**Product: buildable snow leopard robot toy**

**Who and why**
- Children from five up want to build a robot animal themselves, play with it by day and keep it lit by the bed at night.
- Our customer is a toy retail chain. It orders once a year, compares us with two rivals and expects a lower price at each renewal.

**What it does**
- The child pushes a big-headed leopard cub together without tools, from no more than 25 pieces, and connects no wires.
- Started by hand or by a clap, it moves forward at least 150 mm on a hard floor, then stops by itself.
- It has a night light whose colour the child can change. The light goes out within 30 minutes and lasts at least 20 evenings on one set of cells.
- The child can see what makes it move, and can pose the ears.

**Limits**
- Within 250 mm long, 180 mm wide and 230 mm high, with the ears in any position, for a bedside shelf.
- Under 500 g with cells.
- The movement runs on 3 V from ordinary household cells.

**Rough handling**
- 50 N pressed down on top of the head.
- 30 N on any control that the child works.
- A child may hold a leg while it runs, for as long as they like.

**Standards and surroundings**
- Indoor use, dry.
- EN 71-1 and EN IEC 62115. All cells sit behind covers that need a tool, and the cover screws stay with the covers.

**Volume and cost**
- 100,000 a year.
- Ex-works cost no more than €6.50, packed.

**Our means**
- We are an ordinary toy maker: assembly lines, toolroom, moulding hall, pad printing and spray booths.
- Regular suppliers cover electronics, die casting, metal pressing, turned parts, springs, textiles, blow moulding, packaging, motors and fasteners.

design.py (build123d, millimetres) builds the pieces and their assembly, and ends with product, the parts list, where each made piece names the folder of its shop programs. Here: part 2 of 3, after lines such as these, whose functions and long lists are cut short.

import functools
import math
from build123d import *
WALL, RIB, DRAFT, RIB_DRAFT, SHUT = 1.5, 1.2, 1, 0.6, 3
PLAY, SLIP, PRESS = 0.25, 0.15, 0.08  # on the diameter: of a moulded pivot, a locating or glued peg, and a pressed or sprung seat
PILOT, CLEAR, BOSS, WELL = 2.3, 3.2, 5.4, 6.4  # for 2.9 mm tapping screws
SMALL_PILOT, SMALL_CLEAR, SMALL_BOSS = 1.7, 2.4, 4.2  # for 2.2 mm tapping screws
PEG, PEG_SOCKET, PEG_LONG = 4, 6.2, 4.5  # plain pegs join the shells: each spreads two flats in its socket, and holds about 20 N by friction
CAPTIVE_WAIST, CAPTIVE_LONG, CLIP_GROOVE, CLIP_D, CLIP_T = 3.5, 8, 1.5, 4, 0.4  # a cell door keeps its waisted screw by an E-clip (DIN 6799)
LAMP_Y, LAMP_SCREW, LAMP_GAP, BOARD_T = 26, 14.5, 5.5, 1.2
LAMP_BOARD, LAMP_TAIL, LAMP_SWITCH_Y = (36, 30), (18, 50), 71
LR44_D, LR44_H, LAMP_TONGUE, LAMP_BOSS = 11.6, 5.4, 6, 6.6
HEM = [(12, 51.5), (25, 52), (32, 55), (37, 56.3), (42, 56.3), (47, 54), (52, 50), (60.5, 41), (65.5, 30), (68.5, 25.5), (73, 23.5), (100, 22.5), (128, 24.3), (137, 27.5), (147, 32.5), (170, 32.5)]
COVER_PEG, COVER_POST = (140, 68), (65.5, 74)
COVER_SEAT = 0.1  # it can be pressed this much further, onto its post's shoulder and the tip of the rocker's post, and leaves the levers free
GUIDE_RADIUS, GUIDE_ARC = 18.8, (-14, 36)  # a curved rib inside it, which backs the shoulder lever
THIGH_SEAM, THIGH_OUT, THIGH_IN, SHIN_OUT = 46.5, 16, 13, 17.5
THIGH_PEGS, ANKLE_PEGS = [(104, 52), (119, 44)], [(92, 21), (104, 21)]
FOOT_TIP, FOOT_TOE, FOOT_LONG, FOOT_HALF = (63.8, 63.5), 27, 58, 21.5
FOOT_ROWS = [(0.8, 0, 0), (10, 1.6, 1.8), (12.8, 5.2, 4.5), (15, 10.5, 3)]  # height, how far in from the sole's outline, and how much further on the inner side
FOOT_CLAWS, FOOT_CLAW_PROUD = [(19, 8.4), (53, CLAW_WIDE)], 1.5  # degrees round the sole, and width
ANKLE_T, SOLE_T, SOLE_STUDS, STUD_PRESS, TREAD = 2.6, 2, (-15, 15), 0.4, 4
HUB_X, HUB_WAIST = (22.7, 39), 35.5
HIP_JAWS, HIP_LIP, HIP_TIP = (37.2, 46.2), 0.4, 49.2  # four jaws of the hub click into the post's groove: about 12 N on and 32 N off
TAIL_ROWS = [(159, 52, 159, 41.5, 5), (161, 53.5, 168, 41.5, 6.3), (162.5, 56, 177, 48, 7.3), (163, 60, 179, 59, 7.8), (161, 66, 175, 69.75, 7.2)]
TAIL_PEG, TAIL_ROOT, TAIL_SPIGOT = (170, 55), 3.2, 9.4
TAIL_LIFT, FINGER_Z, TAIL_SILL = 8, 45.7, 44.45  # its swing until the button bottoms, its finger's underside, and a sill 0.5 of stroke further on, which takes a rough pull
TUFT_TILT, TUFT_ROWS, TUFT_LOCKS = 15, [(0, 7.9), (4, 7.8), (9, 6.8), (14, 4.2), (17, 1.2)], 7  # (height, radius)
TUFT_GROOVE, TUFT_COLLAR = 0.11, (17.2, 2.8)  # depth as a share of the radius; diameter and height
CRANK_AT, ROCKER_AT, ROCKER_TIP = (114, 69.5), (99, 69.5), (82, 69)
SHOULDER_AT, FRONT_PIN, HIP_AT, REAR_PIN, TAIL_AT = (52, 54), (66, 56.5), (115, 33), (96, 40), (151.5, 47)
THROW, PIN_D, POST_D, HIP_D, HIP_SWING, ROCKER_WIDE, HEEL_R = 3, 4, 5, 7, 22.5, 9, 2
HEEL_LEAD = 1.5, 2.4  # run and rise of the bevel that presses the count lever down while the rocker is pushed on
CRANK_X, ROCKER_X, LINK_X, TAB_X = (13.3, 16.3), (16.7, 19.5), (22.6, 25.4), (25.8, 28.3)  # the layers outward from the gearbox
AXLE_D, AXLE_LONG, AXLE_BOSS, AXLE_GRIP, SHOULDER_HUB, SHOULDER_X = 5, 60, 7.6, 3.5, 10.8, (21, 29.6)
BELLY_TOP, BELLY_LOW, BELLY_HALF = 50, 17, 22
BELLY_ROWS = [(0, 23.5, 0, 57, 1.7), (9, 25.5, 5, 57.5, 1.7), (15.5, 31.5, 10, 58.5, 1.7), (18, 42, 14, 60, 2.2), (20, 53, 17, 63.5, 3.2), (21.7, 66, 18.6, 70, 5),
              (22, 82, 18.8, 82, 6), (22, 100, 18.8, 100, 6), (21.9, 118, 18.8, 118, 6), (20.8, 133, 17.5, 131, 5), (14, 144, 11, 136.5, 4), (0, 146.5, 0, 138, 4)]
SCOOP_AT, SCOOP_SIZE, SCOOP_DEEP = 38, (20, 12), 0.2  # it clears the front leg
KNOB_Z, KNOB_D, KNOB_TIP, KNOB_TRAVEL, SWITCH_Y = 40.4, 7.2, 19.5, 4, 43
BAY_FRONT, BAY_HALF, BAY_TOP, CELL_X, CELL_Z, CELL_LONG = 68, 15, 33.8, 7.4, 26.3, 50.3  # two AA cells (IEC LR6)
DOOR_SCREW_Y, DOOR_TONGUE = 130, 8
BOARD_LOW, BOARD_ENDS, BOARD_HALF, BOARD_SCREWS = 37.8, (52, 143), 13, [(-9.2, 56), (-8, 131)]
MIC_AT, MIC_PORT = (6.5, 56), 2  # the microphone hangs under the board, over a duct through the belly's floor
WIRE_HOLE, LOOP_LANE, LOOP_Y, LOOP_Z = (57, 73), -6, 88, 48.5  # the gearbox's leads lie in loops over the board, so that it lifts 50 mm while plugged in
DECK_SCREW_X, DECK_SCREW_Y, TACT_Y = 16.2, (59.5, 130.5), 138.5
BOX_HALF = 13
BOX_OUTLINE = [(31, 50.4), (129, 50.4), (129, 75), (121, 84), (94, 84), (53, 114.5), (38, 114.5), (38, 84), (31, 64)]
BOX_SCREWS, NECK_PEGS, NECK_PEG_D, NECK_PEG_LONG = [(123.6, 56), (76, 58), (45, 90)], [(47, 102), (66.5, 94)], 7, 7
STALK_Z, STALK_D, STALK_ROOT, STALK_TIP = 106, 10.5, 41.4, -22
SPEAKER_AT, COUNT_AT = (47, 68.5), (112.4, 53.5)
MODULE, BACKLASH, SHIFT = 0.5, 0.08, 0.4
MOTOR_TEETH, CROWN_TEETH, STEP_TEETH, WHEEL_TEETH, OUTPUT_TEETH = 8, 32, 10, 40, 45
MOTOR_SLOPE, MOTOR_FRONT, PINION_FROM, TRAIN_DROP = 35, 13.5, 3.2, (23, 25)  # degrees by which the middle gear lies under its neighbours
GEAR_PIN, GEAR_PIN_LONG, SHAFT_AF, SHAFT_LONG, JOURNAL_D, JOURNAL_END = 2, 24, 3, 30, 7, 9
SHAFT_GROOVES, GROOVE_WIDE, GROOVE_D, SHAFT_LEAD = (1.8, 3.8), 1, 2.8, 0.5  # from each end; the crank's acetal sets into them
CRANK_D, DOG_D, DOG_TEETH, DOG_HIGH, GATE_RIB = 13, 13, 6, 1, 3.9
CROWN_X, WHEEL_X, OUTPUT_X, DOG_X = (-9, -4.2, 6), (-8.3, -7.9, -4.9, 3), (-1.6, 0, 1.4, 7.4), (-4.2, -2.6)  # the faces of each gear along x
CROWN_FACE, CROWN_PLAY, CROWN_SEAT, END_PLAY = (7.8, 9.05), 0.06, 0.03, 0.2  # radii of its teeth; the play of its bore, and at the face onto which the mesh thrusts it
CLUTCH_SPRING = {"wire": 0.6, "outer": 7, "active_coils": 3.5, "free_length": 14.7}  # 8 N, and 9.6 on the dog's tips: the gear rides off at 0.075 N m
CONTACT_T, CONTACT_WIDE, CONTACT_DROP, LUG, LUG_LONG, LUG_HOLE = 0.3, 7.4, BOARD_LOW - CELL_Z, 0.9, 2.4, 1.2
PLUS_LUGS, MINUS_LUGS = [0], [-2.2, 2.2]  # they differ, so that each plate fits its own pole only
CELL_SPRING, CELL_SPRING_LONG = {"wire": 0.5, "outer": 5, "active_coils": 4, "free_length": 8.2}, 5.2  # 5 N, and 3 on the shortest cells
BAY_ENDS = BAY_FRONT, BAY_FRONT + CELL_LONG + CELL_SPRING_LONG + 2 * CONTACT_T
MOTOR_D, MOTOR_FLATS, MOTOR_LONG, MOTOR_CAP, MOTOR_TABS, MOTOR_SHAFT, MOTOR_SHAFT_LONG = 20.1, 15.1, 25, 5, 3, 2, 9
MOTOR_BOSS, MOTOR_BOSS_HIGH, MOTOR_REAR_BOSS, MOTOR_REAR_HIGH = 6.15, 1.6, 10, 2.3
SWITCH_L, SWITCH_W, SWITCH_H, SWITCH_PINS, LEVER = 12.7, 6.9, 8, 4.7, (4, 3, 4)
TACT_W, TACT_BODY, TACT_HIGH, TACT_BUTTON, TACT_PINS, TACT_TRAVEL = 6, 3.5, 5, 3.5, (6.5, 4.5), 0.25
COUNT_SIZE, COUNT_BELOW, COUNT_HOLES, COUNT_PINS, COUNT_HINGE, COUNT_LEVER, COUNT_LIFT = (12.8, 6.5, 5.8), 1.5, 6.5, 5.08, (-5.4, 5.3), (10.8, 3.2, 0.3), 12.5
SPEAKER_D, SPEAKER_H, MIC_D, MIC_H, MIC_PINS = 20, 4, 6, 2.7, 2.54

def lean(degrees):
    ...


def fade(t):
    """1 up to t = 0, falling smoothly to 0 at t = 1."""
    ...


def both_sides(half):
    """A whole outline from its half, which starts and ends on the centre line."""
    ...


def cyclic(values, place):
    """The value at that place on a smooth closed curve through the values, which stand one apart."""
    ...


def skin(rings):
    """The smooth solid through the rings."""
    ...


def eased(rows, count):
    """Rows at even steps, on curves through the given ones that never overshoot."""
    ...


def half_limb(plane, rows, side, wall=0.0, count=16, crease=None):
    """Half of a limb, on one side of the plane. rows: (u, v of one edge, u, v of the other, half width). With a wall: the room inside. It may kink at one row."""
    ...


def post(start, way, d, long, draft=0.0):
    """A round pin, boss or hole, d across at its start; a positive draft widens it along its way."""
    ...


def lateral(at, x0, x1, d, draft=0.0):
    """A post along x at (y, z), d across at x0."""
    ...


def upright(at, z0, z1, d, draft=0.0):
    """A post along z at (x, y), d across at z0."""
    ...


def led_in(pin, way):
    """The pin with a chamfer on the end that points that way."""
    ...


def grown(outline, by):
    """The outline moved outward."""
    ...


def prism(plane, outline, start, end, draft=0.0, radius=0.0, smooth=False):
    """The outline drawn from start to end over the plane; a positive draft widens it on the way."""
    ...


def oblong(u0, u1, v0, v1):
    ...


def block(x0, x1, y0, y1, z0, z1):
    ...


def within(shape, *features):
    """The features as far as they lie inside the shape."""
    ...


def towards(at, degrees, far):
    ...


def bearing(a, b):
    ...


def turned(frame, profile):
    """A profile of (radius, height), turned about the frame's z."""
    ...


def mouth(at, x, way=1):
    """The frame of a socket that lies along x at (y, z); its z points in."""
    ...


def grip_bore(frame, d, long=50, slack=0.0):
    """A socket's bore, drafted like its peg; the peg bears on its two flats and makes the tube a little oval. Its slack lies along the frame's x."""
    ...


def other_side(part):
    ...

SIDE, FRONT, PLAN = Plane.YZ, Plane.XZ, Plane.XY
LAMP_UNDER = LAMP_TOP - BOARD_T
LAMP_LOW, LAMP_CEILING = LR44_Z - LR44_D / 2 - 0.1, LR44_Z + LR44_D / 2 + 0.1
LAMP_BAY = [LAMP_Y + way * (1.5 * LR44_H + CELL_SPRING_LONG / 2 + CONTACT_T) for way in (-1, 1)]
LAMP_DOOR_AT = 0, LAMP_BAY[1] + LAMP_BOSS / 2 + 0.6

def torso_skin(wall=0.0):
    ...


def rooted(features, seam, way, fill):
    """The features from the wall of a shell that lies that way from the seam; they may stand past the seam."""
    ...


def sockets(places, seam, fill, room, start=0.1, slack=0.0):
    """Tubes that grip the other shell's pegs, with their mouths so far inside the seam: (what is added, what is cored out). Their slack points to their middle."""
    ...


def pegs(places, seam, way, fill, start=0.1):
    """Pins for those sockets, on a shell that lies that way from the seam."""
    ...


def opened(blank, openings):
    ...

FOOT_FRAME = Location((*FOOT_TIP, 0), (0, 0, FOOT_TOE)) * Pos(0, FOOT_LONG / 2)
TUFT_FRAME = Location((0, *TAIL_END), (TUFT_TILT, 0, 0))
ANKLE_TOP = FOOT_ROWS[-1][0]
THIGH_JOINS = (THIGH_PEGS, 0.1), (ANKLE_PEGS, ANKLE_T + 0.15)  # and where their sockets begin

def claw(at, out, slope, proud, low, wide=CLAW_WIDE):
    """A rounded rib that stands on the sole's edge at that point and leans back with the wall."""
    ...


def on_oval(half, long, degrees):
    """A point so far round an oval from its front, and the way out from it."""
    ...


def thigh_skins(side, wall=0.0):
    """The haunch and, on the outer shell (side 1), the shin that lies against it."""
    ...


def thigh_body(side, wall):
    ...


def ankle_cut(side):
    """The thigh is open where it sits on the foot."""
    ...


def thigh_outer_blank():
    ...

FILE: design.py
def hip_slits():
    return [prism(mouth(HIP_AT, 0), oblong(-u, u, -v, v), *HIP_JAWS, SHUT) for u, v in ((HIP_D / 2 + 1.6, 0.7), (0.7, HIP_D / 2 + 1.6))]


@functools.cache
def thigh_inner_blank():
    with BuildPart() as shell:
        add(thigh_skins(-1))
        add(thigh_skins(-1, WALL), mode=Mode.SUBTRACT)
        (front, z), (rear, _) = ANKLE_PEGS  # a rib between them, which the foot's tab lies on
        add(within(thigh_body(-1, 1.1), prism(SIDE, oblong(front, rear + 4, z - RIB / 2, z + RIB / 2), THIGH_SEAM - 0.02, 20, RIB_DRAFT)))
        for places, start in THIGH_JOINS:
            add(pegs(places, THIGH_SEAM, -1, thigh_body(-1, 0.8), start))
        for end in (TAB_X[0], HUB_X[1]):  # hubs for the link's pin and for the post
            add(lateral(REAR_PIN, HUB_WAIST, end, PIN_D + 2 * WALL + 0.6, -DRAFT))
            add(lateral(REAR_PIN, HUB_WAIST, end, PIN_D + SLIP - 0.1, 0.8), mode=Mode.SUBTRACT)
        add(lateral(HIP_AT, HIP_JAWS[0] - 0.4, HUB_X[0], HIP_D + 2 * WALL + 0.6, -RIB_DRAFT))
        add(lateral(HIP_AT, HUB_WAIST, HIP_JAWS[1], HIP_D + 2 * RIB + 0.3, -RIB_DRAFT))
        r, long = (HIP_D + PLAY) / 2, HIP_JAWS[1] - HUB_X[0]
        lip = HIP_D / 2 - HIP_LIP
        add(turned(mouth(HIP_AT, HIP_JAWS[1], -1), [(0, 0), (lip, 0), (lip, 0.6), (r, 1.6), (r + long * lean(RIB_DRAFT), long), (0, long)]), mode=Mode.SUBTRACT)
        for slit in hip_slits():
            add(slit, mode=Mode.SUBTRACT)
    return shell.part


@functools.cache
def make_thigh_outer_left():
    return opened(thigh_outer_blank(), [ankle_cut(1)])


@functools.cache
def make_thigh_inner_left():
    return opened(thigh_inner_blank(), [ankle_cut(-1)])


def make_thigh_outer_right():
    return other_side(make_thigh_outer_left())


def make_thigh_inner_right():
    return other_side(make_thigh_inner_left())


def foot_skin(wall=0.0):
    rows = [(z - wall * (k > 0) * (0.5 if k < 2 else 1) - (k == 0) * bool(wall), by + wall * (1 if k < 2 else 0.5), more) for k, (z, by, more) in enumerate(FOOT_ROWS)]
    oval = lambda z, by, more: Wire([Edge.make_ellipse(FOOT_LONG / 2 - by, FOOT_HALF - by - more / 2, Plane((more / 2, 0, z), x_dir=(0, 1, 0)))])
    return FOOT_FRAME * Solid.make_loft([oval(*row) for row in rows], ruled=True)


def ankle_holes():
    return [lateral(at, THIGH_SEAM - 0.3, 99, PEG + SLIP + 0.05) for at in ANKLE_PEGS]


def sole_studs():
    return [tuple((FOOT_FRAME * Pos(0, y)).position)[:2] for y in SOLE_STUDS]


@functools.cache
def foot_blank():
    sole, (front, z), (rear, _) = PLAN.offset(FOOT_ROWS[0][0]), *ANKLE_PEGS
    with BuildPart() as foot:
        add(foot_skin())
        for degrees, wide in FOOT_CLAWS:
            for side in (1, -1):
                add(FOOT_FRAME * claw(*on_oval(FOOT_HALF + 0.15, FOOT_LONG / 2 + 0.15, side * degrees), 11 + (side < 0) * degrees / 8, FOOT_CLAW_PROUD, sole, wide))
        add(prism(PLAN, oblong(THIGH_SEAM - 0.04, THIGH_SEAM + ANKLE_T + 0.14, front - 4.2, rear + 4.2), ANKLE_TOP - 1, z + 4, -RIB_DRAFT))  # the thigh's pegs pass through it
        fillet(foot.faces().sort_by(Axis.Z)[-1].edges().filter_by(Axis.X), 3.5)
        add(foot_skin(WALL), mode=Mode.SUBTRACT)
        for at in sole_studs():  # sockets for the sole
            add(within(foot_skin(0.8), upright(at, SOLE_T, 20, PEG_SOCKET, RIB_DRAFT)))
            add(within(foot_skin(WALL + 0.1), upright(at, SOLE_T, 20, PEG, -RIB_DRAFT)), mode=Mode.SUBTRACT)
    return foot.part


@functools.cache
def make_foot_left():
    return opened(foot_blank(), ankle_holes())


def make_foot_right():
    return other_side(make_foot_left())


def make_sole():
    """Its saw teeth slide forward and grip backward."""
    long = FOOT_LONG / 2 - WALL - 0.6
    with BuildPart() as sole:
        with BuildSketch():
            Ellipse(FOOT_HALF - WALL - 1.1, long)
        extrude(amount=SOLE_T)
        with BuildSketch(SIDE):
            with Locations(*[(k * TREAD - long - 1, 0) for k in range(int(2 * long / TREAD) + 1)]):
                Polygon((0, 0), (0.1, 0.8), (TREAD - 0.6, 0), align=None)
        extrude(amount=FOOT_HALF, both=True, mode=Mode.SUBTRACT)
        for y in SOLE_STUDS:
            add(upright((0, y), SOLE_T, SOLE_T + 5, PEG + STUD_PRESS, -RIB_DRAFT))
        chamfer(sole.edges().group_by(Axis.Z)[-1], 0.4)
    return sole.part


@functools.cache
def tail_skin(wall=0.0):
    return half_limb(SIDE, TAIL_ROWS, 1, wall, 14)


def tail_half(with_peg):
    y, z = TAIL_AT
    with BuildPart() as half:
        add(tail_skin())
        with BuildSketch(SIDE):  # the root, whose finger presses the start button
            Polygon((TACT_Y - 1, FINGER_Z), (y, FINGER_Z), (y, z - 3.5), (160, z - 3.5), (160, z + 3.5), (y, z + 3.5), (y, BELLY_TOP - 0.4), (TACT_Y + 4.5, BELLY_TOP - 0.4),
                    (TACT_Y + 3.5, BELLY_TOP - 0.02), (TACT_Y + 1.5, BELLY_TOP - 0.02), (TACT_Y - 1, BELLY_TOP - 2), align=None)
            with Locations(TAIL_AT):
                Circle(4)
        extrude(amount=TAIL_ROOT)
        add(lateral(TAIL_AT, TAIL_ROOT, TAIL_ROOT + 4, PEG))
        spigot = TUFT_FRAME * upright((0, 0), -1, 5, TAIL_SPIGOT).cut(upright((0, 0), 0.5, 6, TAIL_SPIGOT - 2 * WALL))
        add(spigot.split(SIDE, Keep.TOP))
        add(tail_skin(WALL), mode=Mode.SUBTRACT)
        if with_peg:  # it locates the halves while they are cemented
            add(rooted([led_in(lateral(TAIL_PEG, -3.5, 20, PEG - SLIP - 0.1, RIB_DRAFT), (-1, 0, 0))], 0, 1, tail_skin(0.8)))
        else:
            add(within(tail_skin(0.8), lateral(TAIL_PEG, 0.1, 20, PEG_SOCKET, RIB_DRAFT)))
            add(within(tail_skin(WALL + 0.1), lateral(TAIL_PEG, 0, 20, PEG, -RIB_DRAFT)), mode=Mode.SUBTRACT)
    return half.part


def make_tail_left():
    return tail_half(False)


def make_tail_right():
    return other_side(tail_half(True))


def tuft_skin():
    """A flame of locks, with grooves between them."""
    turns = [k * 360 / (6 * TUFT_LOCKS) for k in range(6 * TUFT_LOCKS)]
    lock = lambda a: 1.03 - TUFT_GROOVE * math.cos(math.radians(a * TUFT_LOCKS / 2)) ** 6
    return skin([[Vector(*towards((0, 0), a, r * lock(a)), z) for a in turns] for z, r in eased(TUFT_ROWS, 9)])


def tuft_room(grow=0.0):
    with BuildPart() as room:
        with BuildSketch(Plane.XZ):
            r = (TAIL_SPIGOT + SLIP) / 2 + grow
            Polygon((0, -1), (r + 0.7, -1), (r + 0.04, 0.8), (r - 0.01, 5.5), (r - 0.5, 9), (1 + grow / 2, 14.5 + grow), (0, 14.5 + grow), align=None)
        revolve(axis=Axis.Z)
    return room.part


def make_tail_tuft():
    with BuildPart() as tuft:
        add(upright((0, 0), 0, TUFT_COLLAR[1], TUFT_COLLAR[0], -DRAFT))
        fillet(tuft.edges().group_by(Axis.Z)[-1], 1.2)
        add(tuft_skin())
        add(tuft_room(), mode=Mode.SUBTRACT)
    return tuft.part


# ---------------------------------------------------------------- drive module and covers
def centres(a, b):
    return MODULE * (a + b) / 2


MIDDLE_AT = towards(CRANK_AT, 180 + TRAIN_DROP[0], centres(STEP_TEETH, OUTPUT_TEETH))
CROWN_AT = towards(MIDDLE_AT, 180 - TRAIN_DROP[1], centres(STEP_TEETH, WHEEL_TEETH))
MOTOR_AT = towards(CROWN_AT, 180 - MOTOR_SLOPE, MOTOR_FRONT)
MOTOR_WAY = Vector(0, *towards((0, 0), -MOTOR_SLOPE, 1))  # the way its shaft points
MOTOR_FRAME = Plane((0, *MOTOR_AT), x_dir=Vector(1, 0, 0).cross(MOTOR_WAY), z_dir=MOTOR_WAY)
MOTOR_SIDE = Plane((0, *MOTOR_AT), x_dir=MOTOR_WAY, z_dir=(1, 0, 0))  # the motor as seen along x
ROCKER_SPAN = math.dist(ROCKER_AT, CRANK_AT)
ROCKER_TILT = -math.degrees(math.asin(THROW / ROCKER_SPAN))  # it rests at the end of its swing, with the toy on all four feet
CRANK_TURN = ROCKER_TILT - 90
OUTPUT_GATE = towards((0, 0), CRANK_TURN, DOG_D / 2 + 1.9)
ROCKER_TAIL = towards(ROCKER_AT, ROCKER_TILT, ROCKER_SPAN + THROW + 0.5)
HEEL_AT = towards(ROCKER_TAIL, CRANK_TURN, 4.5)  # the rocker's heel, which presses the count switch there
LEVER_AT = COUNT_AT[0] + COUNT_HINGE[0], COUNT_AT[1] + COUNT_HINGE[1]
COUNT_PRESSED = COUNT_LIFT - bearing(LEVER_AT, HEEL_AT) + math.degrees(math.asin((HEEL_R + COUNT_LEVER[2] / 2) / math.dist(LEVER_AT, HEEL_AT)))
SWITCH_FRAME = Plane((0, SWITCH_Y, KNOB_Z), x_dir=(1, 0, 0), z_dir=(0, -1, 0))
SWITCH_FRONT, COUNT_X = SWITCH_Y - SWITCH_H, BOX_HALF + 3
BOX_INSIDE, BOARD_TOP, DOOR_TOP = BOX_HALF - WALL, BOARD_LOW + BOARD_T, BELLY_LOW + WALL
DECK_UNDER = BELLY_TOP + DECK_SCREW_X * lean(RIB_DRAFT)  # at its screws
DECK_TOP = DECK_UNDER + WALL
DOOR_EAR, DOOR_EAR_D = BELLY_LOW + 3.6, 7.4  # the door's ear lies this high, so that its screw is sunk
STALK_MOUTH = Plane((0, 0, STALK_ROOT - STALK_TIP), x_dir=(0, 1, 0), z_dir=(0, 0, -1))
MIC_SEAT, MIC_TUBE = BOARD_LOW - MIC_H - 0.3, MIC_D + 0.4 + 2 * RIB
AA_POLES = [(-CELL_X, BAY_ENDS[0], 1, False), (CELL_X, BAY_ENDS[0], 1, True), (-CELL_X, BAY_ENDS[1], -1, True), (CELL_X, BAY_ENDS[1], -1, False)]  # x, y, the way it faces, and if it is minus
LR44_POLES = [(0, LAMP_BAY[0], 1, False), (0, LAMP_BAY[1], -1, True)]
SCREW_SEAT = 1 + WALL  # a well's floor lies this far from the seam
AXLE_SEAT = SHOULDER_X[0] - END_PLAY


@functools.cache
def belly_outlines(wall=0.0):
    """Rim, floor and fullness, point by point round the belly."""
    rows = [*BELLY_ROWS, *((-x, y, -u, v, full) for x, y, u, v, full in BELLY_ROWS[-2:0:-1])]
    spots = [[cyclic(column, k / 2) for column in zip(*rows)] for k in range(2 * len(rows))]
    return grown([s[:2] for s in spots], -wall), grown([s[2:4] for s in spots], -wall * 0.7), [s[4] for s in spots]


@functools.cache
def belly_skin(wall=0.0):
    rings, top = [], BELLY_TOP + 0.5 * bool(wall)
    for level in range(15):
        fall, ring = math.sin(math.radians(level * 6)) / math.sin(math.radians(84)), []
        for rim, floor, full in zip(*belly_outlines(wall)):
            point = floor + (rim - floor) * (0.75 * math.sqrt(1 - (0.99 * fall) ** full) + 0.25 * (1 - fall))
            scoop = SCOOP_DEEP * fade(abs(point.Y - SCOOP_AT) / SCOOP_SIZE[0]) * (1 - fade(fall * (BELLY_TOP - BELLY_LOW) / SCOOP_SIZE[1]))
            ring.append(Vector(point.X * (1 - scoop), point.Y, top - fall * (top - BELLY_LOW - wall)))
        rings.append(ring)
    return skin(rings)


def bay(wall=0.0):
    """The room for the cells, or with a wall the box round it."""
    return prism(PLAN, grown(oblong(-BAY_HALF, BAY_HALF, *BAY_ENDS), wall), BAY_TOP + wall, BELLY_LOW + (0.5 if wall == WALL else -1), RIB_DRAFT)


def contact_window(x, y, way, sprung, ceiling):
    """A contact comes down through a bay's ceiling here, beside the end wall at y."""
    long = CELL_SPRING["free_length"] + 0.6 if sprung else 1.5
    return block(x - CONTACT_WIDE / 2 - 0.25, x + CONTACT_WIDE / 2 + 0.25, *sorted((y, y + way * long)), ceiling, ceiling + WALL)


def door_pilot(at, face):
    """Room for a door's clip, and the hole for its screw."""
    return [upright(at, face, face + CLIP_T + 0.05, CLIP_D + 0.6), upright(at, face, face + CAPTIVE_LONG - 0.5, SMALL_PILOT)]


def door_outline(gap=0.0):
    return grown(oblong(-BAY_HALF - 1, BAY_HALF + 1, BAY_ENDS[0] - 0.2, BAY_ENDS[1] + 0.9), gap)


def nail_notch(grow=0.0):
    """A fingernail lifts the door here, and the door's gate has room."""
    y = sum(BAY_ENDS) / 2
    return prism(PLAN, grown(oblong(BAY_HALF, BAY_HALF + 2, y - 3.5, y + 3.5), grow), BELLY_LOW - 1, DOOR_TOP + grow)


def tongue_window():
    """The door's tongue passes here, and lies on the floor."""
    return prism(PLAN, oblong(-DOOR_TONGUE / 2 - 0.3, DOOR_TONGUE / 2 + 0.3, BAY_ENDS[0] - 3, BAY_ENDS[0] + 1), DOOR_TOP + 2.2, BELLY_LOW - 1, SHUT)


def hip_pad(side, out):
    """The thigh's hub bears on it; it reaches so far out."""
    y, z = HIP_AT
    outline = [(y - HIP_D / 2 - 1.2, z), (y + HIP_D / 2 + 1.2, z), (y + HIP_D / 2 + 2.2, BELLY_TOP), (y - HIP_D / 2 - 2.2, BELLY_TOP)]
    return prism(SIDE, outline, side * (BELLY_HALF - 1), side * out)


def hip_post():
    """A post with a groove for the jaws of the thigh's hub, cored from above and below down to a web."""
    y, z = HIP_AT
    r, neck, root = HIP_D / 2, HIP_D / 2 - HIP_LIP - 0.1, BELLY_HALF - 1
    groove, head = HIP_JAWS[1] - 2.2, HIP_JAWS[1] + 0.5
    with BuildPart() as hip:
        add(turned(mouth(HIP_AT, 0), [(0, root), (r + (groove - root) * lean(RIB_DRAFT), root), (r, groove), (neck, groove + 0.6), (neck, head - r + neck), (r, head),
                                      (r, head + 0.5), (neck - 0.1, HIP_TIP), (0, HIP_TIP)]))
        for way in (1, -1):
            add(prism(PLAN, oblong(BELLY_HALF + 3, HIP_TIP + 1, y - 0.75, y + 0.75), z + way * 0.6, z + way * 5, DRAFT), mode=Mode.SUBTRACT)
    return hip.part


def knob_slot():
    with BuildSketch(FRONT.offset(-SWITCH_FRONT + 3)) as slot:
        with Locations((0, KNOB_Z)):
            SlotCenterToCenter(KNOB_TRAVEL + 0.8, KNOB_D + 0.3)
    return Solid.extrude_taper(slot.sketch.face(), (0, -60, 0), -DRAFT)


def tail_notch():
    return prism(PLAN, oblong(-TAIL_ROOT - 0.3, TAIL_ROOT + 0.3, 143.5, 149), TAIL_SILL, BELLY_TOP + 1, SHUT)


def belly_bosses():
    """For deck and board, as (where, top, diameter, pilot, the pilot's depth)."""
    return [*(((side * DECK_SCREW_X, y), DECK_UNDER, BOSS, PILOT, 9) for side in (1, -1) for y in DECK_SCREW_Y), *((at, BOARD_LOW, SMALL_BOSS, SMALL_PILOT, 6.4) for at in BOARD_SCREWS)]


def boss_cores(grow=0.0):
    """The bosses are cored out from below, and so is the microphone's duct."""
    return [*(upright(at, top - deep - 2 + grow, BELLY_LOW - 1, boss - 2.2 + 2 * grow, RIB_DRAFT) for at, top, boss, _, deep in belly_bosses()),
            upright(MIC_AT, MIC_SEAT - RIB + grow, BELLY_LOW - 1, MIC_D - 0.6 + 2 * grow, RIB_DRAFT)]

@functools.cache
def belly_blank():
    fill, rest = belly_skin(1.1), KNOB_Z - SWITCH_W / 2
    pad = hip_pad(1, 30) & prism(PLAN, oblong(0, HUB_X[0] - 0.25, 0, 200), HIP_AT[1], BELLY_TOP, -RIB_DRAFT)
    with BuildPart() as belly:
        add(belly_skin())
        for hip in (pad, hip_post()):
            add([hip, hip.mirror(SIDE)])
        add(belly_skin(WALL), mode=Mode.SUBTRACT)
        add(bay(WALL))
        add(upright((0, DOOR_SCREW_Y), DOOR_EAR + WALL, BELLY_LOW + 0.5, DOOR_EAR_D + 0.3 + 2 * WALL, DRAFT))
        for at, top, boss, pilot, deep in belly_bosses():
            add(within(fill, upright(at, top, 10, boss, RIB_DRAFT)))
            add(upright(at, top, top - deep, pilot + 0.08, -RIB_DRAFT), mode=Mode.SUBTRACT)
        for side in (1, -1):  # webs that tie the hips to the bay, and the deck's bosses to the wall
            add(within(fill, prism(PLAN, oblong(side * (BAY_HALF + 1), side * 24, HIP_AT[0] - RIB / 2, HIP_AT[0] + RIB / 2), BAY_TOP + WALL - 0.2, 10, RIB_DRAFT)))
            add(within(fill, *(prism(PLAN, oblong(side * (DECK_SCREW_X + 2), side * 24, y - 1.7, y + 1.7), BELLY_TOP - 0.4, 10, RIB_DRAFT) for y in DECK_SCREW_Y)))
        add(within(fill, upright(MIC_AT, BOARD_LOW - 1.2, 10, MIC_TUBE, RIB_DRAFT)))
        add([upright(MIC_AT, MIC_SEAT, BOARD_LOW, MIC_D + 0.4), upright(MIC_AT, MIC_SEAT, MIC_SEAT - RIB, MIC_PORT)], mode=Mode.SUBTRACT)
        add(boss_cores(), mode=Mode.SUBTRACT)
        add(upright((0, DOOR_SCREW_Y), DOOR_EAR + CAPTIVE_LONG - 0.5, DOOR_EAR, BOSS, DRAFT))
        add(door_pilot((0, DOOR_SCREW_Y), DOOR_EAR), mode=Mode.SUBTRACT)
        for side in (1, -1):  # rests for the board
            add(prism(PLAN, oblong(side * 11.8 - RIB / 2, side * 11.8 + RIB / 2, 90, 100), BOARD_LOW, BAY_TOP + 1))
        x, y = BOARD_SCREWS[1]  # and one opposite its rear screw, beside the tail switch
        add(within(fill, prism(PLAN, oblong(-x - RIB / 2, -x + RIB / 2, y, y + 5), BOARD_LOW, 10, RIB_DRAFT)))
        add(within(fill, prism(PLAN, oblong(-RIB / 2, RIB / 2, SWITCH_FRONT + 0.5, SWITCH_Y), rest, 10, RIB_DRAFT)))  # the power switch's cradle
        for side in (1, -1):
            x0, x1, y = SWITCH_L / 2 + 0.15, SWITCH_L / 2 + 0.15 + RIB, SWITCH_FRONT - 0.15
            cheek = [(x0, SWITCH_Y), (x0, y), (x0 - 0.6, y), (x0 - 0.6, y - RIB), (x1, y - RIB), (x1, SWITCH_Y)]
            add(within(fill, prism(PLAN, [(side * x, y) for x, y in cheek], KNOB_Z + 2, 10, RIB_DRAFT)))
        add(bay(), mode=Mode.SUBTRACT)
        add(prism(PLAN, door_outline(0.15), BELLY_LOW - 1, DOOR_TOP), mode=Mode.SUBTRACT)
        add(upright((0, DOOR_SCREW_Y), DOOR_EAR, BELLY_LOW - 1, DOOR_EAR_D + 0.3, DRAFT), mode=Mode.SUBTRACT)
        add(block(-2.7, 2.7, BAY_ENDS[1], DOOR_SCREW_Y, BELLY_LOW - 1, DOOR_TOP), mode=Mode.SUBTRACT)
        add(nail_notch(), mode=Mode.SUBTRACT)
        add([contact_window(*pole, BAY_TOP) for pole in AA_POLES], mode=Mode.SUBTRACT)
    return belly.part


def make_belly():
    return opened(belly_blank(), [tongue_window(), tail_notch(), knob_slot()])


def make_battery_door():
    front = BAY_ENDS[0]
    with BuildPart() as door:
        add(prism(PLAN, door_outline(), BELLY_LOW, DOOR_TOP))
        add(block(-2.5, 2.5, BAY_ENDS[1], DOOR_SCREW_Y, BELLY_LOW, DOOR_TOP))
        add(upright((0, DOOR_SCREW_Y), BELLY_LOW, DOOR_EAR, DOOR_EAR_D, -DRAFT))
        add(upright((0, DOOR_SCREW_Y), BELLY_LOW, DOOR_EAR - WALL, 4.8), mode=Mode.SUBTRACT)
        add(upright((0, DOOR_SCREW_Y), BELLY_LOW, DOOR_EAR, SMALL_CLEAR), mode=Mode.SUBTRACT)
        add(block(-DOOR_TONGUE / 2, DOOR_TONGUE / 2, front - 2, front, BELLY_LOW, DOOR_TOP + 0.2))
        add(block(-DOOR_TONGUE / 2, DOOR_TONGUE / 2, front - 4.8, front - 0.6, DOOR_TOP + 0.2, DOOR_TOP + 1.5))  # tongue
    return door.part


def make_knob():
    """Along z from the switch's front; it is pushed on the switch's lever, and the chest keeps it there."""
    long = SWITCH_FRONT - KNOB_TIP
    with BuildPart() as knob:
        add(upright((0, 0), 0.4, long, KNOB_D + 0.1, -RIB_DRAFT))
        fillet(knob.edges().group_by(Axis.Z)[-1], 2.4)
        add(block(-2.4, 2.4, 2.6, KNOB_D / 2 + 2, 0.4, 2.8))  # the lug that keeps it captive
        add(prism(PLAN, oblong(-0.8, 0.8, 2.6, KNOB_D / 2 + 1.9), 2.8, 7, -RIB_DRAFT))
        add(prism(PLAN, grown(oblong(-LEVER[0] / 2, LEVER[0] / 2, -LEVER[1] / 2, LEVER[1] / 2), SLIP / 2 + 0.02), 0, long - WALL, -RIB_DRAFT), mode=Mode.SUBTRACT)
        for side in (1, -1):  # crush ribs
            add([upright(at, 0.4, long - WALL, 1) for at in ((side * (LEVER[0] / 2 + 0.5 - PRESS / 2), 0), (0, side * (LEVER[1] / 2 + 0.5 - PRESS / 2)))])
    return knob.part


def box_skin(wall=0.0):
    return prism(SIDE, grown(BOX_OUTLINE, -wall), -bool(wall), BOX_HALF - wall, -DRAFT, radius=3.4 - wall)


def motor_section(gap):
    with BuildSketch(MOTOR_FRAME) as section:
        Circle(MOTOR_D / 2 + gap)
        Rectangle(MOTOR_D + 2, MOTOR_FLATS + 2 * gap, mode=Mode.INTERSECT)
    return Solid.extrude(section.sketch.face(), -MOTOR_WAY * MOTOR_LONG)


def box_wells(grow=0.0):
    return [lateral(at, SCREW_SEAT - grow, BOX_HALF + 1, WELL + 2 * grow, DRAFT) for at in BOX_SCREWS]


def box_posts():
    """Outside posts as (where, diameter, shoulder's diameter, shoulder's end, post's end)."""
    return [(ROCKER_AT, POST_D, 8, ROCKER_X[0] - 0.2, 24.5), (COVER_POST, POST_D, 7, 14.5, 19.5),
            *((at, NECK_PEG_D, None, BOX_HALF, BOX_HALF + NECK_PEG_LONG) for at in NECK_PEGS)]


def cover_seats():
    """Where the cover's sockets begin on the first two posts, as (where, start, the post's diameter there)."""
    starts = ROCKER_X[1] + 0.2, box_posts()[1][3] + COVER_SEAT
    return [(at, start, d - 2 * (start - step) * lean(RIB_DRAFT)) for (at, d, _, step, _), start in zip(box_posts(), starts)]


def box_cores(grow=0.0):
    return [lateral(at, BOX_INSIDE - 0.5, end - RIB + grow, d - 2 * RIB + 2 * grow, -RIB_DRAFT) for at, d, _, _, end in box_posts()]


def box_openings():
    stalk = post((0, 30, STALK_Z), (0, 1, 0), STALK_D + 0.1, 10.5)
    wires = prism(SIDE, oblong(*WIRE_HOLE, BELLY_TOP - 2, BELLY_TOP + 3.2), -1, 10.6, -SHUT)
    return [stalk, wires]


@functools.cache
def box_blank(left):
    """One half of the gearbox and its neck, with the deck that closes the belly."""
    fill, room = box_skin(0.8), box_skin(WALL + 0.1)
    rib = lambda plane, u0, u1, v0, v1, start: prism(plane, oblong(u0, u1, v0, v1), start, BOX_HALF, RIB_DRAFT)
    with BuildPart() as box:
        add(prism(PLAN, belly_outlines()[0], BELLY_TOP - 1, DECK_TOP + 1, smooth=True))
        add(prism(SIDE, oblong(0, 160, BELLY_TOP, 2 * DECK_UNDER + WALL - BELLY_TOP), 0, 30, -RIB_DRAFT), mode=Mode.INTERSECT)
        for y in DECK_SCREW_Y:  # slots for the screws
            add(upright((DECK_SCREW_X, y), BELLY_TOP - 1, DECK_TOP + 1, CLEAR), mode=Mode.SUBTRACT)
            add(prism(SIDE, oblong(y - CLEAR / 2, y + CLEAR / 2, BELLY_TOP - 1, DECK_TOP + 1), DECK_SCREW_X, 30, DRAFT), mode=Mode.SUBTRACT)
        add(box_skin())
        with BuildSketch(SIDE) as keeper:  # it holds the power switch down and forward
            top = KNOB_Z + SWITCH_W / 2 + 0.1
            Polygon((SWITCH_Y - 3, BELLY_TOP + 0.5), (SWITCH_Y - 3, top), (SWITCH_Y + 0.1, top), (SWITCH_Y + 0.1, KNOB_Z + 1.2), (SWITCH_Y + 3, KNOB_Z + 1.2),
                    (SWITCH_Y + 6, BELLY_TOP + 0.5), align=None)
        extrude(keeper.sketch, amount=2, dir=(1, 0, 0))
        with BuildSketch(SIDE) as gusset:  # it backs the deck where the tail rests against it
            y, z = BOX_OUTLINE[1]
            Polygon((y - 1, z), (TACT_Y + 5, z), (TACT_Y + 5, DECK_TOP + 1.5), (y - 1, DECK_TOP + 11), align=None)
        extrude(gusset.sketch, amount=RIB, dir=(1, 0, 0))
        for at, d, shoulder, step, end in box_posts():
            if shoulder:
                add(lateral(at, BOX_INSIDE, step, shoulder, -RIB_DRAFT))
            add(led_in(lateral(at, step, end, d, -RIB_DRAFT), (1, 0, 0)))
        add(lateral(SHOULDER_AT, BOX_INSIDE, AXLE_SEAT, AXLE_BOSS, -RIB_DRAFT))
        add(box_skin(WALL), mode=Mode.SUBTRACT)
        add(lateral(SHOULDER_AT, AXLE_SEAT - AXLE_GRIP, 0, AXLE_D + SLIP, RIB_DRAFT), mode=Mode.SUBTRACT)
        add(lateral(SHOULDER_AT, AXLE_SEAT, BOX_HALF, AXLE_D - PRESS / 2), mode=Mode.SUBTRACT)  # the shoulder axle is pressed through the outer ends of both bosses
        add(within(fill, rib(MOTOR_SIDE, 0.12, 0.12 + RIB, -9, 9, 0.1), rib(MOTOR_SIDE, -MOTOR_LONG - 0.12 - RIB, -MOTOR_LONG - 0.12, -6, 6, MOTOR_REAR_BOSS / 2 + 0.3),
                   *(rib(MOTOR_SIDE, u - RIB, u, -12, 16, 3) for u in (-4, -15)), rib(SIDE, STALK_ROOT + 0.15, STALK_ROOT + 0.15 + RIB, STALK_Z - 5, 120, 4)))
        add(motor_section(0.05), mode=Mode.SUBTRACT)
        add(post(MOTOR_FRAME.origin + MOTOR_WAY * 3, -MOTOR_WAY, MOTOR_BOSS + 0.05, 6), mode=Mode.SUBTRACT)
        add(box_cores(), mode=Mode.SUBTRACT)
        for at, ends in ((CROWN_AT, CROWN_X), (MIDDLE_AT, WHEEL_X)):  # seats of the gear pins
            play = CROWN_SEAT if at == CROWN_AT and not left else END_PLAY
            add(lateral(at, abs(ends[-1 if left else 0]) + play, BOX_INSIDE, GEAR_PIN + 2 * RIB, RIB_DRAFT))
            add(lateral(at, GEAR_PIN_LONG / 2 + 0.1, 0, GEAR_PIN + 0.02, RIB_DRAFT), mode=Mode.SUBTRACT)
        add(lateral(CRANK_AT, BOX_HALF - 3, BOX_INSIDE, JOURNAL_D + 2 * WALL))
        add(lateral(CRANK_AT, 0, BOX_HALF, JOURNAL_D + 0.2), mode=Mode.SUBTRACT)
        if left:
            for at in BOX_SCREWS:
                add(lateral(at, -1, BOX_INSIDE, BOSS, RIB_DRAFT))
                add(lateral(at, -1, BOX_INSIDE - 2, PILOT + 0.1, -RIB_DRAFT), mode=Mode.SUBTRACT)
            for side in (1, -1):  # pegs for the count switch
                at = COUNT_AT[0] + side * COUNT_HOLES / 2, COUNT_AT[1]
                add([lateral(at, BOX_HALF - 0.5, COUNT_X, 3, -RIB_DRAFT), led_in(lateral(at, COUNT_X, COUNT_X + 5, 1.98, -RIB_DRAFT), (1, 0, 0))])
            add(prism(SIDE, oblong(COUNT_AT[0] - 6, COUNT_AT[0] + 6, BELLY_TOP - 1, DECK_TOP + 0.12), COUNT_X + 1.5, 30, DRAFT), mode=Mode.SUBTRACT)
        else:
            for at in BOX_SCREWS:
                add(within(fill, lateral(at, 0.1, BOX_HALF, WELL + 2 * RIB, DRAFT)))
                add([lateral(at, 0, 1, BOSS + (0.1 if at == BOX_SCREWS[0] else 0.3)), lateral(at, 0, 4, CLEAR)], mode=Mode.SUBTRACT)
            add(box_wells(), mode=Mode.SUBTRACT)
            add(lateral(SPEAKER_AT, BOX_INSIDE - 2.2, BOX_INSIDE, SPEAKER_D + 2 * RIB))
            add([lateral(SPEAKER_AT, 0, BOX_INSIDE - 0.8, SPEAKER_D + 0.1), lateral(SPEAKER_AT, 0, BOX_INSIDE, SPEAKER_D - 3.2)], mode=Mode.SUBTRACT)
            add([lateral(at, 0, BOX_HALF, 3) for at in (SPEAKER_AT, *(towards(SPEAKER_AT, a, 5.5) for a in range(0, 360, 60)))], mode=Mode.SUBTRACT)
    return box.part


def make_gearbox_left():
    return opened(box_blank(True), box_openings())


def make_gearbox_right():
    return other_side(opened(box_blank(False), box_openings()))


def make_nose_stalk():
    """Along z from the back of its flange."""
    long = STALK_ROOT - STALK_TIP
    with BuildPart() as stalk:
        with BuildSketch():
            RectangleRounded(16, STALK_D + 0.4, 1)
        extrude(amount=WALL)
        with BuildSketch(Plane.XZ):
            Polygon((0, 0), (STALK_D / 2, 0), (STALK_D / 2, 3.6), (PEG_SOCKET / 2, long), (0, long), align=None)
        revolve(axis=Axis.Z)
        with BuildSketch(Plane.XZ):
            Polygon((0, 0), (STALK_D / 2 - 1.4, 0), (PEG / 2 + 0.1, long - PEG_LONG - 0.5), (0, long - PEG_LONG - 0.5), align=None)
        revolve(axis=Axis.Z, mode=Mode.SUBTRACT)
        add(grip_bore(STALK_MOUTH, PEG, PEG_LONG + 1), mode=Mode.SUBTRACT)
    return stalk.part


@functools.cache
def cover_openings():
    hem = prism(SIDE, [*HEM, (HEM[-1][0], 0), (HEM[0][0], 0)], -2, 45, -SHUT)
    neck = prism(SIDE, grown([(31, 56), (100, 56), (100, 80), *BOX_OUTLINE[5:]], 1.2), -2, BOX_HALF + 0.5, -SHUT)
    tail = prism(SIDE, oblong(148, 165, TAIL_AT[1] - 5, TAIL_AT[1] + 5.5), -1, TAIL_ROOT + 0.3, -SHUT)
    return [hem, neck, tail]


@functools.cache
def cover_blank(with_peg):
    fill, room = torso_skin(0.8), torso_skin(WALL + 0.1)
    with BuildPart() as cover:
        add(torso_skin())
        add(torso_skin(WALL), mode=Mode.SUBTRACT)
        for at, start, d in cover_seats():  # the first keeps the rocker on
            add(within(fill, lateral(at, start, 45, POST_D + 2 * RIB, RIB_DRAFT)))
            add(within(room, grip_bore(mouth(at, start), d)), mode=Mode.SUBTRACT)
        (y, z), *_, tip = box_posts()[0]
        half = (POST_D + RIB) / 2
        add(within(fill, prism(SIDE, oblong(y - RIB / 2, y + RIB / 2, z - half, z + half), tip + COVER_SEAT, 45, RIB_DRAFT)))  # a stop across that socket
        ring = lateral(SHOULDER_AT, SHOULDER_X[1] + 0.2, 45, AXLE_BOSS, RIB_DRAFT).cut(lateral(SHOULDER_AT, SHOULDER_X[1], 45, AXLE_D + 0.5, -RIB_DRAFT))
        arc = lambda out: [towards(SHOULDER_AT, GUIDE_ARC[0] + GUIDE_ARC[1] * k / 8, GUIDE_RADIUS + out) for k in range(9)]
        add(within(fill, ring, prism(SIDE, arc(RIB / 2) + arc(-RIB / 2)[::-1], TAB_X[1] + 0.3, 45, RIB_DRAFT)))  # they keep the shoulder lever on
        add(within(fill, lateral(TAIL_AT, TAIL_ROOT + 0.3, 30, PEG_SOCKET + 0.6, RIB_DRAFT)))
        add(within(room, lateral(TAIL_AT, TAIL_ROOT, 30, PEG + PLAY + 0.05, -RIB_DRAFT)), mode=Mode.SUBTRACT)
        if with_peg:
            add(pegs([COVER_PEG], 0, 1, fill))
        else:
            tubes, holes = sockets([COVER_PEG], 0, fill, room)
            add(tubes)
            for hole in holes:
                add(hole, mode=Mode.SUBTRACT)
        with BuildLine(mode=Mode.PRIVATE) as swing:
            CenterArc(HIP_AT, math.dist(HIP_AT, REAR_PIN), bearing(HIP_AT, REAR_PIN), HIP_SWING)
        with BuildSketch(SIDE.offset(BELLY_HALF)):  # windows for the thigh's hubs
            with Locations(HIP_AT):
                Circle(HIP_D / 2 + WALL + 1)
            SlotArc(swing.edge(), PIN_D + 2 * WALL + 2)
        extrude(amount=20, mode=Mode.SUBTRACT)
    return cover.part


def make_cover_left():
    return opened(cover_blank(False), cover_openings())


def make_cover_right():
    return other_side(opened(cover_blank(True), cover_openings()))


def lamp_bay(wall=0.0):
    return grown(oblong(-LR44_D / 2 - 0.1, LR44_D / 2 + 0.1, *LAMP_BAY), wall)


def lamp_case_hollows(grow=0.0):
    """It is cored from the board's side, over the bay's ceiling and over the door's screw."""
    return [prism(PLAN, lamp_bay(grow), LAMP_CEILING + WALL - grow, LAMP_UNDER + 1, RIB_DRAFT),
            upright(LAMP_DOOR_AT, LAMP_LOW + CAPTIVE_LONG - 0.5 - grow, LAMP_UNDER + 1, LAMP_BOSS - 2.8 + 2 * grow, RIB_DRAFT)]


def lamp_tongue_window():
    return prism(FRONT, oblong(-LAMP_TONGUE / 2 - 0.15, LAMP_TONGUE / 2 + 0.15, LAMP_LOW - WALL - 0.35, LAMP_LOW), -LAMP_BAY[0] - 0.5, 10)


@functools.cache
def lamp_case_blank():
    with BuildPart() as case:
        add(prism(PLAN, lamp_bay(WALL + 0.1), LAMP_UNDER, LAMP_LOW, -RIB_DRAFT))
        add(upright(LAMP_DOOR_AT, LAMP_UNDER, LAMP_LOW, LAMP_BOSS + 0.4, -RIB_DRAFT))
        add(prism(PLAN, oblong(-LAMP_TONGUE / 2 - 2, LAMP_TONGUE / 2 + 2, LAMP_BAY[0] - WALL + 0.1, LAMP_BAY[0] - 0.15), LAMP_LOW, LAMP_LOW - 2 * WALL - 0.6, -RIB_DRAFT))  # eye for the door's tongue
        with BuildSketch(PLAN.offset(LAMP_UNDER - WALL)):
            with Locations((0, LAMP_Y)):
                SlotCenterToCenter(2 * LAMP_SCREW, 7)
            with Locations((LAMP_SCREW, LAMP_Y), (-LAMP_SCREW, LAMP_Y)):
                Circle(SMALL_CLEAR / 2, mode=Mode.SUBTRACT)
        extrude(amount=WALL)
        add(prism(PLAN, lamp_bay(), LAMP_CEILING, LAMP_LOW, RIB_DRAFT), mode=Mode.SUBTRACT)
        add(lamp_case_hollows(), mode=Mode.SUBTRACT)
        add([contact_window(*pole, LAMP_CEILING) for pole in LR44_POLES], mode=Mode.SUBTRACT)
        add(door_pilot(LAMP_DOOR_AT, LAMP_LOW), mode=Mode.SUBTRACT)
    return case.part


def make_lamp_case():
    """It stays screwed to board and crest; the button cells come out through its door."""
    return opened(lamp_case_blank(), [lamp_tongue_window()])


def make_lamp_door():
    half = LR44_D / 2 + WALL
    with BuildPart() as door:
        with BuildSketch(PLAN.offset(LAMP_LOW)):
            Polygon(*oblong(-half, half, LAMP_BAY[0] + 0.1, LAMP_BAY[1] + WALL), align=None)
            Polygon(*oblong(-LAMP_TONGUE / 2, LAMP_TONGUE / 2, LAMP_BAY[0] - WALL - 1, LAMP_Y), align=None)
            with Locations(LAMP_DOOR_AT):
                Circle(LAMP_BOSS / 2 + 0.4)
                Circle(SMALL_CLEAR / 2, mode=Mode.SUBTRACT)
        extrude(amount=-WALL)
    return door.part


# ---------------------------------------------------------------- gears, each with its axis along z, and levers
def half_tooth(teeth, shift, radius):
    """Half the angle that a tooth fills at that radius."""
    pressure, pitch = math.radians(20), MODULE * teeth / 2
    involute = lambda a: math.tan(a) - a
    thick = MODULE * (math.pi / 2 + 2 * shift * math.tan(pressure)) - BACKLASH / 2
    return thick / (2 * pitch) + involute(pressure) - involute(math.acos(min(pitch * math.cos(pressure) / radius, 1)))


def spur(teeth, shift, low, high, turn=0.0):
    """Involute teeth of 20 degrees; one of them points turn degrees from x."""
    pitch = MODULE * teeth / 2
    root, tip = pitch + MODULE * (shift - 1.25), pitch + MODULE * (shift + (0.85 if teeth < 12 else 1))
    start = max(root + 0.02, pitch * math.cos(math.radians(20)))
    edges, step = [], 360 / teeth
    for k in range(teeth):
        spot = lambda r, side, n=k: Vector(*towards((0, 0), turn + n * step + side * math.degrees(half_tooth(teeth, shift, r)), r), low)
        for side in (-1, 1):
            edges += [Edge.make_line(spot(root, side), spot(start, side)), Edge.make_three_point_arc(*(spot(r, side) for r in (start, (start + tip) / 2, tip)))]
        edges += [Edge.make_line(spot(tip, -1), spot(tip, 1)), Edge.make_line(spot(root, 1), spot(root, -1, k + 1))]
    return Solid.extrude(Face(Wire(edges)), (0, 0, high - low))


def make_motor_pinion():
    """The eight flats of its bore bite on the shaft like a knurl, and its corners spare the hub."""
    flats = MOTOR_SHAFT - PRESS
    with BuildPart() as pinion:
        add(spur(MOTOR_TEETH, SHIFT, 0, 5, -90))
        add(prism(PLAN, [towards((0, 0), a, flats / 2 / math.cos(math.pi / 8)) for a in range(0, 360, 45)], 0, 5), mode=Mode.SUBTRACT)
        add(upright((0, 0), 0, 0.4, MOTOR_SHAFT + 0.4, -35), mode=Mode.SUBTRACT)
    return pinion.part


def crown_tooth(turn):
    """A tooth on the crown wheel's face, shaped to roll with the motor's pinion at each radius."""
    ratio, pitch = CROWN_TEETH / MOTOR_TEETH, MODULE * MOTOR_TEETH / 2
    tip, root = pitch + MODULE * (SHIFT - 1), pitch + MODULE * (SHIFT + 1.15)
    sections = []
    for radius in CROWN_FACE:
        rolling = radius / ratio
        slope = math.tan(math.acos(pitch * math.cos(math.radians(20)) / rolling))
        half = lambda h: max(rolling * (math.pi / MOTOR_TEETH - half_tooth(MOTOR_TEETH, SHIFT, rolling)) - BACKLASH / 2 + (h - rolling) * slope, 0.09)
        sections.append(Wire.make_polygon([(radius, side * half(h), -h) for side, h in ((-1, root + 0.02), (1, root + 0.02), (1, tip), (-1, tip))]).rotate(Axis.Z, turn))
    return Solid.make_loft(sections, ruled=True), -root


def make_crown_gear():
    low, back, high = CROWN_X
    teeth = [crown_tooth(180 - MOTOR_SLOPE + (k + 0.5) * 360 / CROWN_TEETH) for k in range(CROWN_TEETH)]
    with BuildPart() as gear:
        add(upright((0, 0), back, teeth[0][1], 2 * CROWN_FACE[1] + 0.1))
        add([tooth for tooth, _ in teeth])
        add(spur(STEP_TEETH, SHIFT, low + 0.5, back, bearing(CROWN_AT, MIDDLE_AT)))
        add(upright((0, 0), low, back, GEAR_PIN + 1.8))
        add(upright((0, 0), back, high, GEAR_PIN + 2.2, -RIB_DRAFT))
        add(prism(PLAN, oblong(0, GATE_RIB, -0.7, 0.7), back, high, -RIB_DRAFT))  # it carries the gate, off the thrust face
        add(upright((0, 0), low, high, GEAR_PIN + CROWN_PLAY), mode=Mode.SUBTRACT)
    return gear.part


def make_middle_gear():
    low, back, step, high = WHEEL_X
    with BuildPart() as gear:
        add(spur(WHEEL_TEETH, -SHIFT, back, step, bearing(MIDDLE_AT, CROWN_AT) + 180 / WHEEL_TEETH))
        add(upright((0, 0), back, back + 1.4, MODULE * WHEEL_TEETH - 5), mode=Mode.SUBTRACT)
        add(upright((0, 0), low, step, GEAR_PIN + 2.4))
        add(block(0, GATE_RIB + 0.6, -0.7, 0.7, low, step))  # it carries the gate, off the thrust face
        add(spur(STEP_TEETH, SHIFT, step, high - 0.4, bearing(MIDDLE_AT, CRANK_AT)))
        add(upright((0, 0), step, high, GEAR_PIN + 1.8))
        add(upright((0, 0), low, high, GEAR_PIN + 0.1), mode=Mode.SUBTRACT)
    return gear.part


def dog_teeth(base, way, turn):
    """Face teeth with flanks of 45 degrees, which ride over each other under overload."""
    teeth, step = [], 360 / DOG_TEETH
    for k in range(DOG_TEETH):
        section = lambda r: Wire.make_polygon([(r, side * (r * lean(step / 4) + by - 0.03), base + way * h) for side, by, h in
                                               ((-1, DOG_HIGH / 2, 0), (1, DOG_HIGH / 2, 0), (1, -DOG_HIGH / 2, DOG_HIGH), (-1, -DOG_HIGH / 2, DOG_HIGH))])
        teeth.append(Solid.make_loft([section(r) for r in (DOG_D / 2 - 2.8, DOG_D / 2 - 0.5)], ruled=True).rotate(Axis.Z, turn + k * step))
    return teeth


def hexagon(across, low, high):
    return prism(PLAN, [towards((0, 0), a, across / math.sqrt(3)) for a in range(0, 360, 60)], low, high)


def make_output_gear():
    """It runs loose on the shaft and drives it through the dog; under overload it slides back against the spring."""
    face, web, back, end = OUTPUT_X
    with BuildPart() as gear:
        add(spur(OUTPUT_TEETH, -SHIFT, face, back, bearing(CRANK_AT, MIDDLE_AT) + 180 / OUTPUT_TEETH))
        add(upright((0, 0), web, back, MODULE * OUTPUT_TEETH - 5), mode=Mode.SUBTRACT)
        add(upright((0, 0), web, end, 5.45, -RIB_DRAFT))
        add(dog_teeth(face, -1, CRANK_TURN))
        add(upright(OUTPUT_GATE, face, face - DOG_HIGH, 1.8))  # it carries the gate, clear of the dog
        add(upright((0, 0), face, end, SHAFT_AF * 2 / math.sqrt(3) + 0.12), mode=Mode.SUBTRACT)
    return gear.part


def make_clutch_dog():
    """It is pressed on the shaft's hexagon, and the right crank backs it."""
    back, face = DOG_X
    with BuildPart() as dog:
        add(upright((0, 0), back, face, DOG_D))
        add(upright((0, 0), back, -JOURNAL_END, 5.7, -RIB_DRAFT))
        add(dog_teeth(face, 1, 180 / DOG_TEETH))
        add(hexagon(SHAFT_AF - PRESS, -JOURNAL_END, face), mode=Mode.SUBTRACT)
        add(upright((0, 0), face, face - 0.7, SHAFT_AF + 1, -45), mode=Mode.SUBTRACT)
    return dog.part


def coil(sizes, long):
    with BuildPart() as spring:
        with BuildSketch():
            Circle(sizes["outer"] / 2)
            Circle(sizes["outer"] / 2 - sizes["wire"], mode=Mode.SUBTRACT)
        extrude(amount=long)
    return spring.part


def make_clutch_spring():
    return coil(CLUTCH_SPRING, JOURNAL_END - OUTPUT_X[1])


def make_crank_shaft():
    with BuildPart() as shaft:
        with BuildSketch():
            RegularPolygon(SHAFT_AF / 2, 6, major_radius=False)
        extrude(amount=SHAFT_LONG / 2, both=True)
        for way in (1, -1):
            end, tip = Plane((0, 0, way * SHAFT_LONG / 2), z_dir=(0, 0, -way)), SHAFT_AF / 2 - SHAFT_LEAD / 2
            add(turned(end, [(tip, 0), (tip + 1, 0), (tip + 1, 1)]), mode=Mode.SUBTRACT)
            add([turned(end, oblong(GROOVE_D / 2, SHAFT_AF, start, start + GROOVE_WIDE)) for start in SHAFT_GROOVES], mode=Mode.SUBTRACT)
    return shaft.part


def make_crank():
    """Its hexagon sets both cranks in phase."""
    with BuildPart() as crank:
        add(upright((0, 0), *CRANK_X, CRANK_D))
        add(upright((0, 0), JOURNAL_END, CRANK_X[0], JOURNAL_D - 0.05, RIB_DRAFT))
        add(upright((THROW, 0), CRANK_X[1], ROCKER_X[1], PIN_D))
        chamfer(crank.edges().group_by(Axis.Z)[-1], 0.4)
        add(hexagon(SHAFT_AF - PRESS, JOURNAL_END, SHAFT_LONG / 2), mode=Mode.SUBTRACT)
        add(Solid.make_cone(SHAFT_AF / 2 + 0.5, SHAFT_AF / 2 - 0.2, 0.7, PLAN.offset(JOURNAL_END)), mode=Mode.SUBTRACT)
    return crank.part


def pin(at, start, end, draft=0.0):
    """A lever's pin."""
    return led_in(lateral(at, start, end, PIN_D, -draft), (1, 0, 0))


def bar(a, b, wide):
    """The outline of a lever's arm from a to b, inside a sketch."""
    with Locations(Location(((a[0] + b[0]) / 2, (a[1] + b[1]) / 2), bearing(a, b))):
        SlotCenterToCenter(math.dist(a, b), wide)


@functools.cache
def make_rocker_left():
    with BuildPart() as rocker:
        with BuildSketch(SIDE.offset(ROCKER_X[0])):
            bar(ROCKER_AT, ROCKER_TAIL, ROCKER_WIDE)
            bar(ROCKER_AT, ROCKER_TIP, ROCKER_WIDE)
            with Locations(HEEL_AT):
                Circle(HEEL_R)
            with Locations(ROCKER_AT):
                Circle((POST_D + PLAY) / 2, mode=Mode.SUBTRACT)
            with Locations(Location(towards(ROCKER_AT, ROCKER_TILT, ROCKER_SPAN), ROCKER_TILT)):
                SlotCenterToCenter(2 * THROW + 0.6, PIN_D + 0.2, mode=Mode.SUBTRACT)
        extrude(amount=ROCKER_X[1] - ROCKER_X[0])
        (run, rise), x, low = HEEL_LEAD, ROCKER_X[0], HEEL_AT[1] - HEEL_R
        add(prism(FRONT, [(x, low + rise), (x, low - rise), (x + 2 * run, low - rise)], -ROCKER_AT[0], -ROCKER_TAIL[0] - ROCKER_WIDE), mode=Mode.SUBTRACT)
        add(lateral(ROCKER_TIP, ROCKER_X[1], LINK_X[0] - 0.2, 6.6))
        add(pin(ROCKER_TIP, LINK_X[0] - 0.2, TAB_X[1], RIB_DRAFT))  # it stands out of the link by more than their end play
        add(lateral(ROCKER_TIP, ROCKER_X[0], LINK_X[0] - 1.6, 3.6, -DRAFT), mode=Mode.SUBTRACT)
    return rocker.part


def make_rocker_right():
    return other_side(make_rocker_left())


@functools.cache
def make_link_left():
    with BuildPart() as link:
        with BuildSketch(SIDE.offset(LINK_X[0])):
            bar(FRONT_PIN, ROCKER_TIP, 8)
            bar(REAR_PIN, ROCKER_TIP, 8)
            Polygon(FRONT_PIN, towards(ROCKER_TIP, bearing(ROCKER_TIP, REAR_PIN), 17), ROCKER_TIP, align=None)
            with Locations(ROCKER_TIP):
                Circle(5)
                Circle((PIN_D + PLAY) / 2, mode=Mode.SUBTRACT)
        extrude(amount=LINK_X[1] - LINK_X[0])
        add(pin(FRONT_PIN, LINK_X[1], TAB_X[1] + 1.5, RIB_DRAFT))
        add(pin(REAR_PIN, LINK_X[1], HUB_WAIST, RIB_DRAFT))
        for at in (FRONT_PIN, REAR_PIN):
            add(lateral(at, LINK_X[0], LINK_X[1] - 0.8, 2.4), mode=Mode.SUBTRACT)
    return link.part


def make_link_right():
    return other_side(make_link_left())


# ---------------------------------------------------------------- electrics
def contact_outline(lugs):
    """A plate that runs along y from the board's underside; its lugs are soldered into the board."""
    half, long = CONTACT_WIDE / 2, CONTACT_DROP + CONTACT_WIDE / 2
    return [(-half, 0), *(corner for x in lugs for corner in ((x - LUG / 2, 0), (x - LUG / 2, -LUG_LONG), (x + LUG / 2, -LUG_LONG), (x + LUG / 2, 0))),
            (half, 0), (half, long - 1.5), (half - 1.5, long), (1.5 - half, long), (-half, long - 1.5)]


def contact(lugs):
    with BuildPart() as contact:
        with BuildSketch():
            Polygon(*contact_outline(lugs), align=None)
        extrude(amount=CONTACT_T)
    return contact.part


def make_plus_contact():
    return contact(PLUS_LUGS)


def make_minus_contact():
    return contact(MINUS_LUGS)


def make_cell_spring():
    return coil(CELL_SPRING, CELL_SPRING_LONG)

def lug_holes(x, y, way, minus):
    return [(x + lug, y + way * CONTACT_T / 2, LUG_HOLE) for lug in (MINUS_LUGS if minus else PLUS_LUGS)]


MAIN_HOLES = {"screws": [(x, y, SMALL_CLEAR) for x, y in BOARD_SCREWS],
              **{name: lug_holes(*pole) for name, pole in zip(("plus", "minus", "rear minus", "rear plus"), AA_POLES)},
              "microphone": [(MIC_AT[0] + s * MIC_PINS / 2, MIC_AT[1], 0.8) for s in (1, -1)],
              "tail switch": [(s * TACT_PINS[0] / 2, TACT_Y + t * TACT_PINS[1] / 2, 1.1) for s in (1, -1) for t in (1, -1)]}
LAMP_HOLES = {"screws": [(s * LAMP_SCREW, 0, SMALL_CLEAR) for s in (1, -1)],
              **{name: lug_holes(x, y - LAMP_Y, way, minus) for name, (x, y, way, minus) in zip(("plus", "minus"), LR44_POLES)},
              "switch": [(k * SWITCH_PINS, LAMP_SWITCH_Y - LAMP_Y, 1.6) for k in (-1, 0, 1)]}
MAIN_OUTLINE = both_sides([(0, BOARD_ENDS[0]), (BOARD_HALF, BOARD_ENDS[0]), (BOARD_HALF, BOARD_ENDS[1] - 7), (BOARD_HALF - 7, BOARD_ENDS[1]), (0, BOARD_ENDS[1])])
LAMP_OUTLINE = both_sides([(0, -LAMP_BOARD[1] / 2), (LAMP_BOARD[0] / 2, -LAMP_BOARD[1] / 2), (LAMP_BOARD[0] / 2, LAMP_BOARD[1] / 4), (LAMP_TAIL[0] / 2, LAMP_BOARD[1] / 2 + 2),
                           (LAMP_TAIL[0] / 2, LAMP_TAIL[1]), (0, LAMP_TAIL[1])])


def bare_board(outline, holes):
    with BuildPart() as board:
        with BuildSketch():
            Polygon(*outline, align=None)
            for x, y, d in (hole for group in holes.values() for hole in group):
                with Locations((x, y)):
                    Circle(d / 2, mode=Mode.SUBTRACT)
        extrude(amount=BOARD_T, dir=(0, 0, 1))
    return board.part


def make_main_board():
    return bare_board(MAIN_OUTLINE, MAIN_HOLES)


def make_lamp_board():
    return bare_board(LAMP_OUTLINE, LAMP_HOLES)


# ---------------------------------------------------------------- bought parts
ON_FLOOR = Align.CENTER, Align.CENTER, Align.MIN
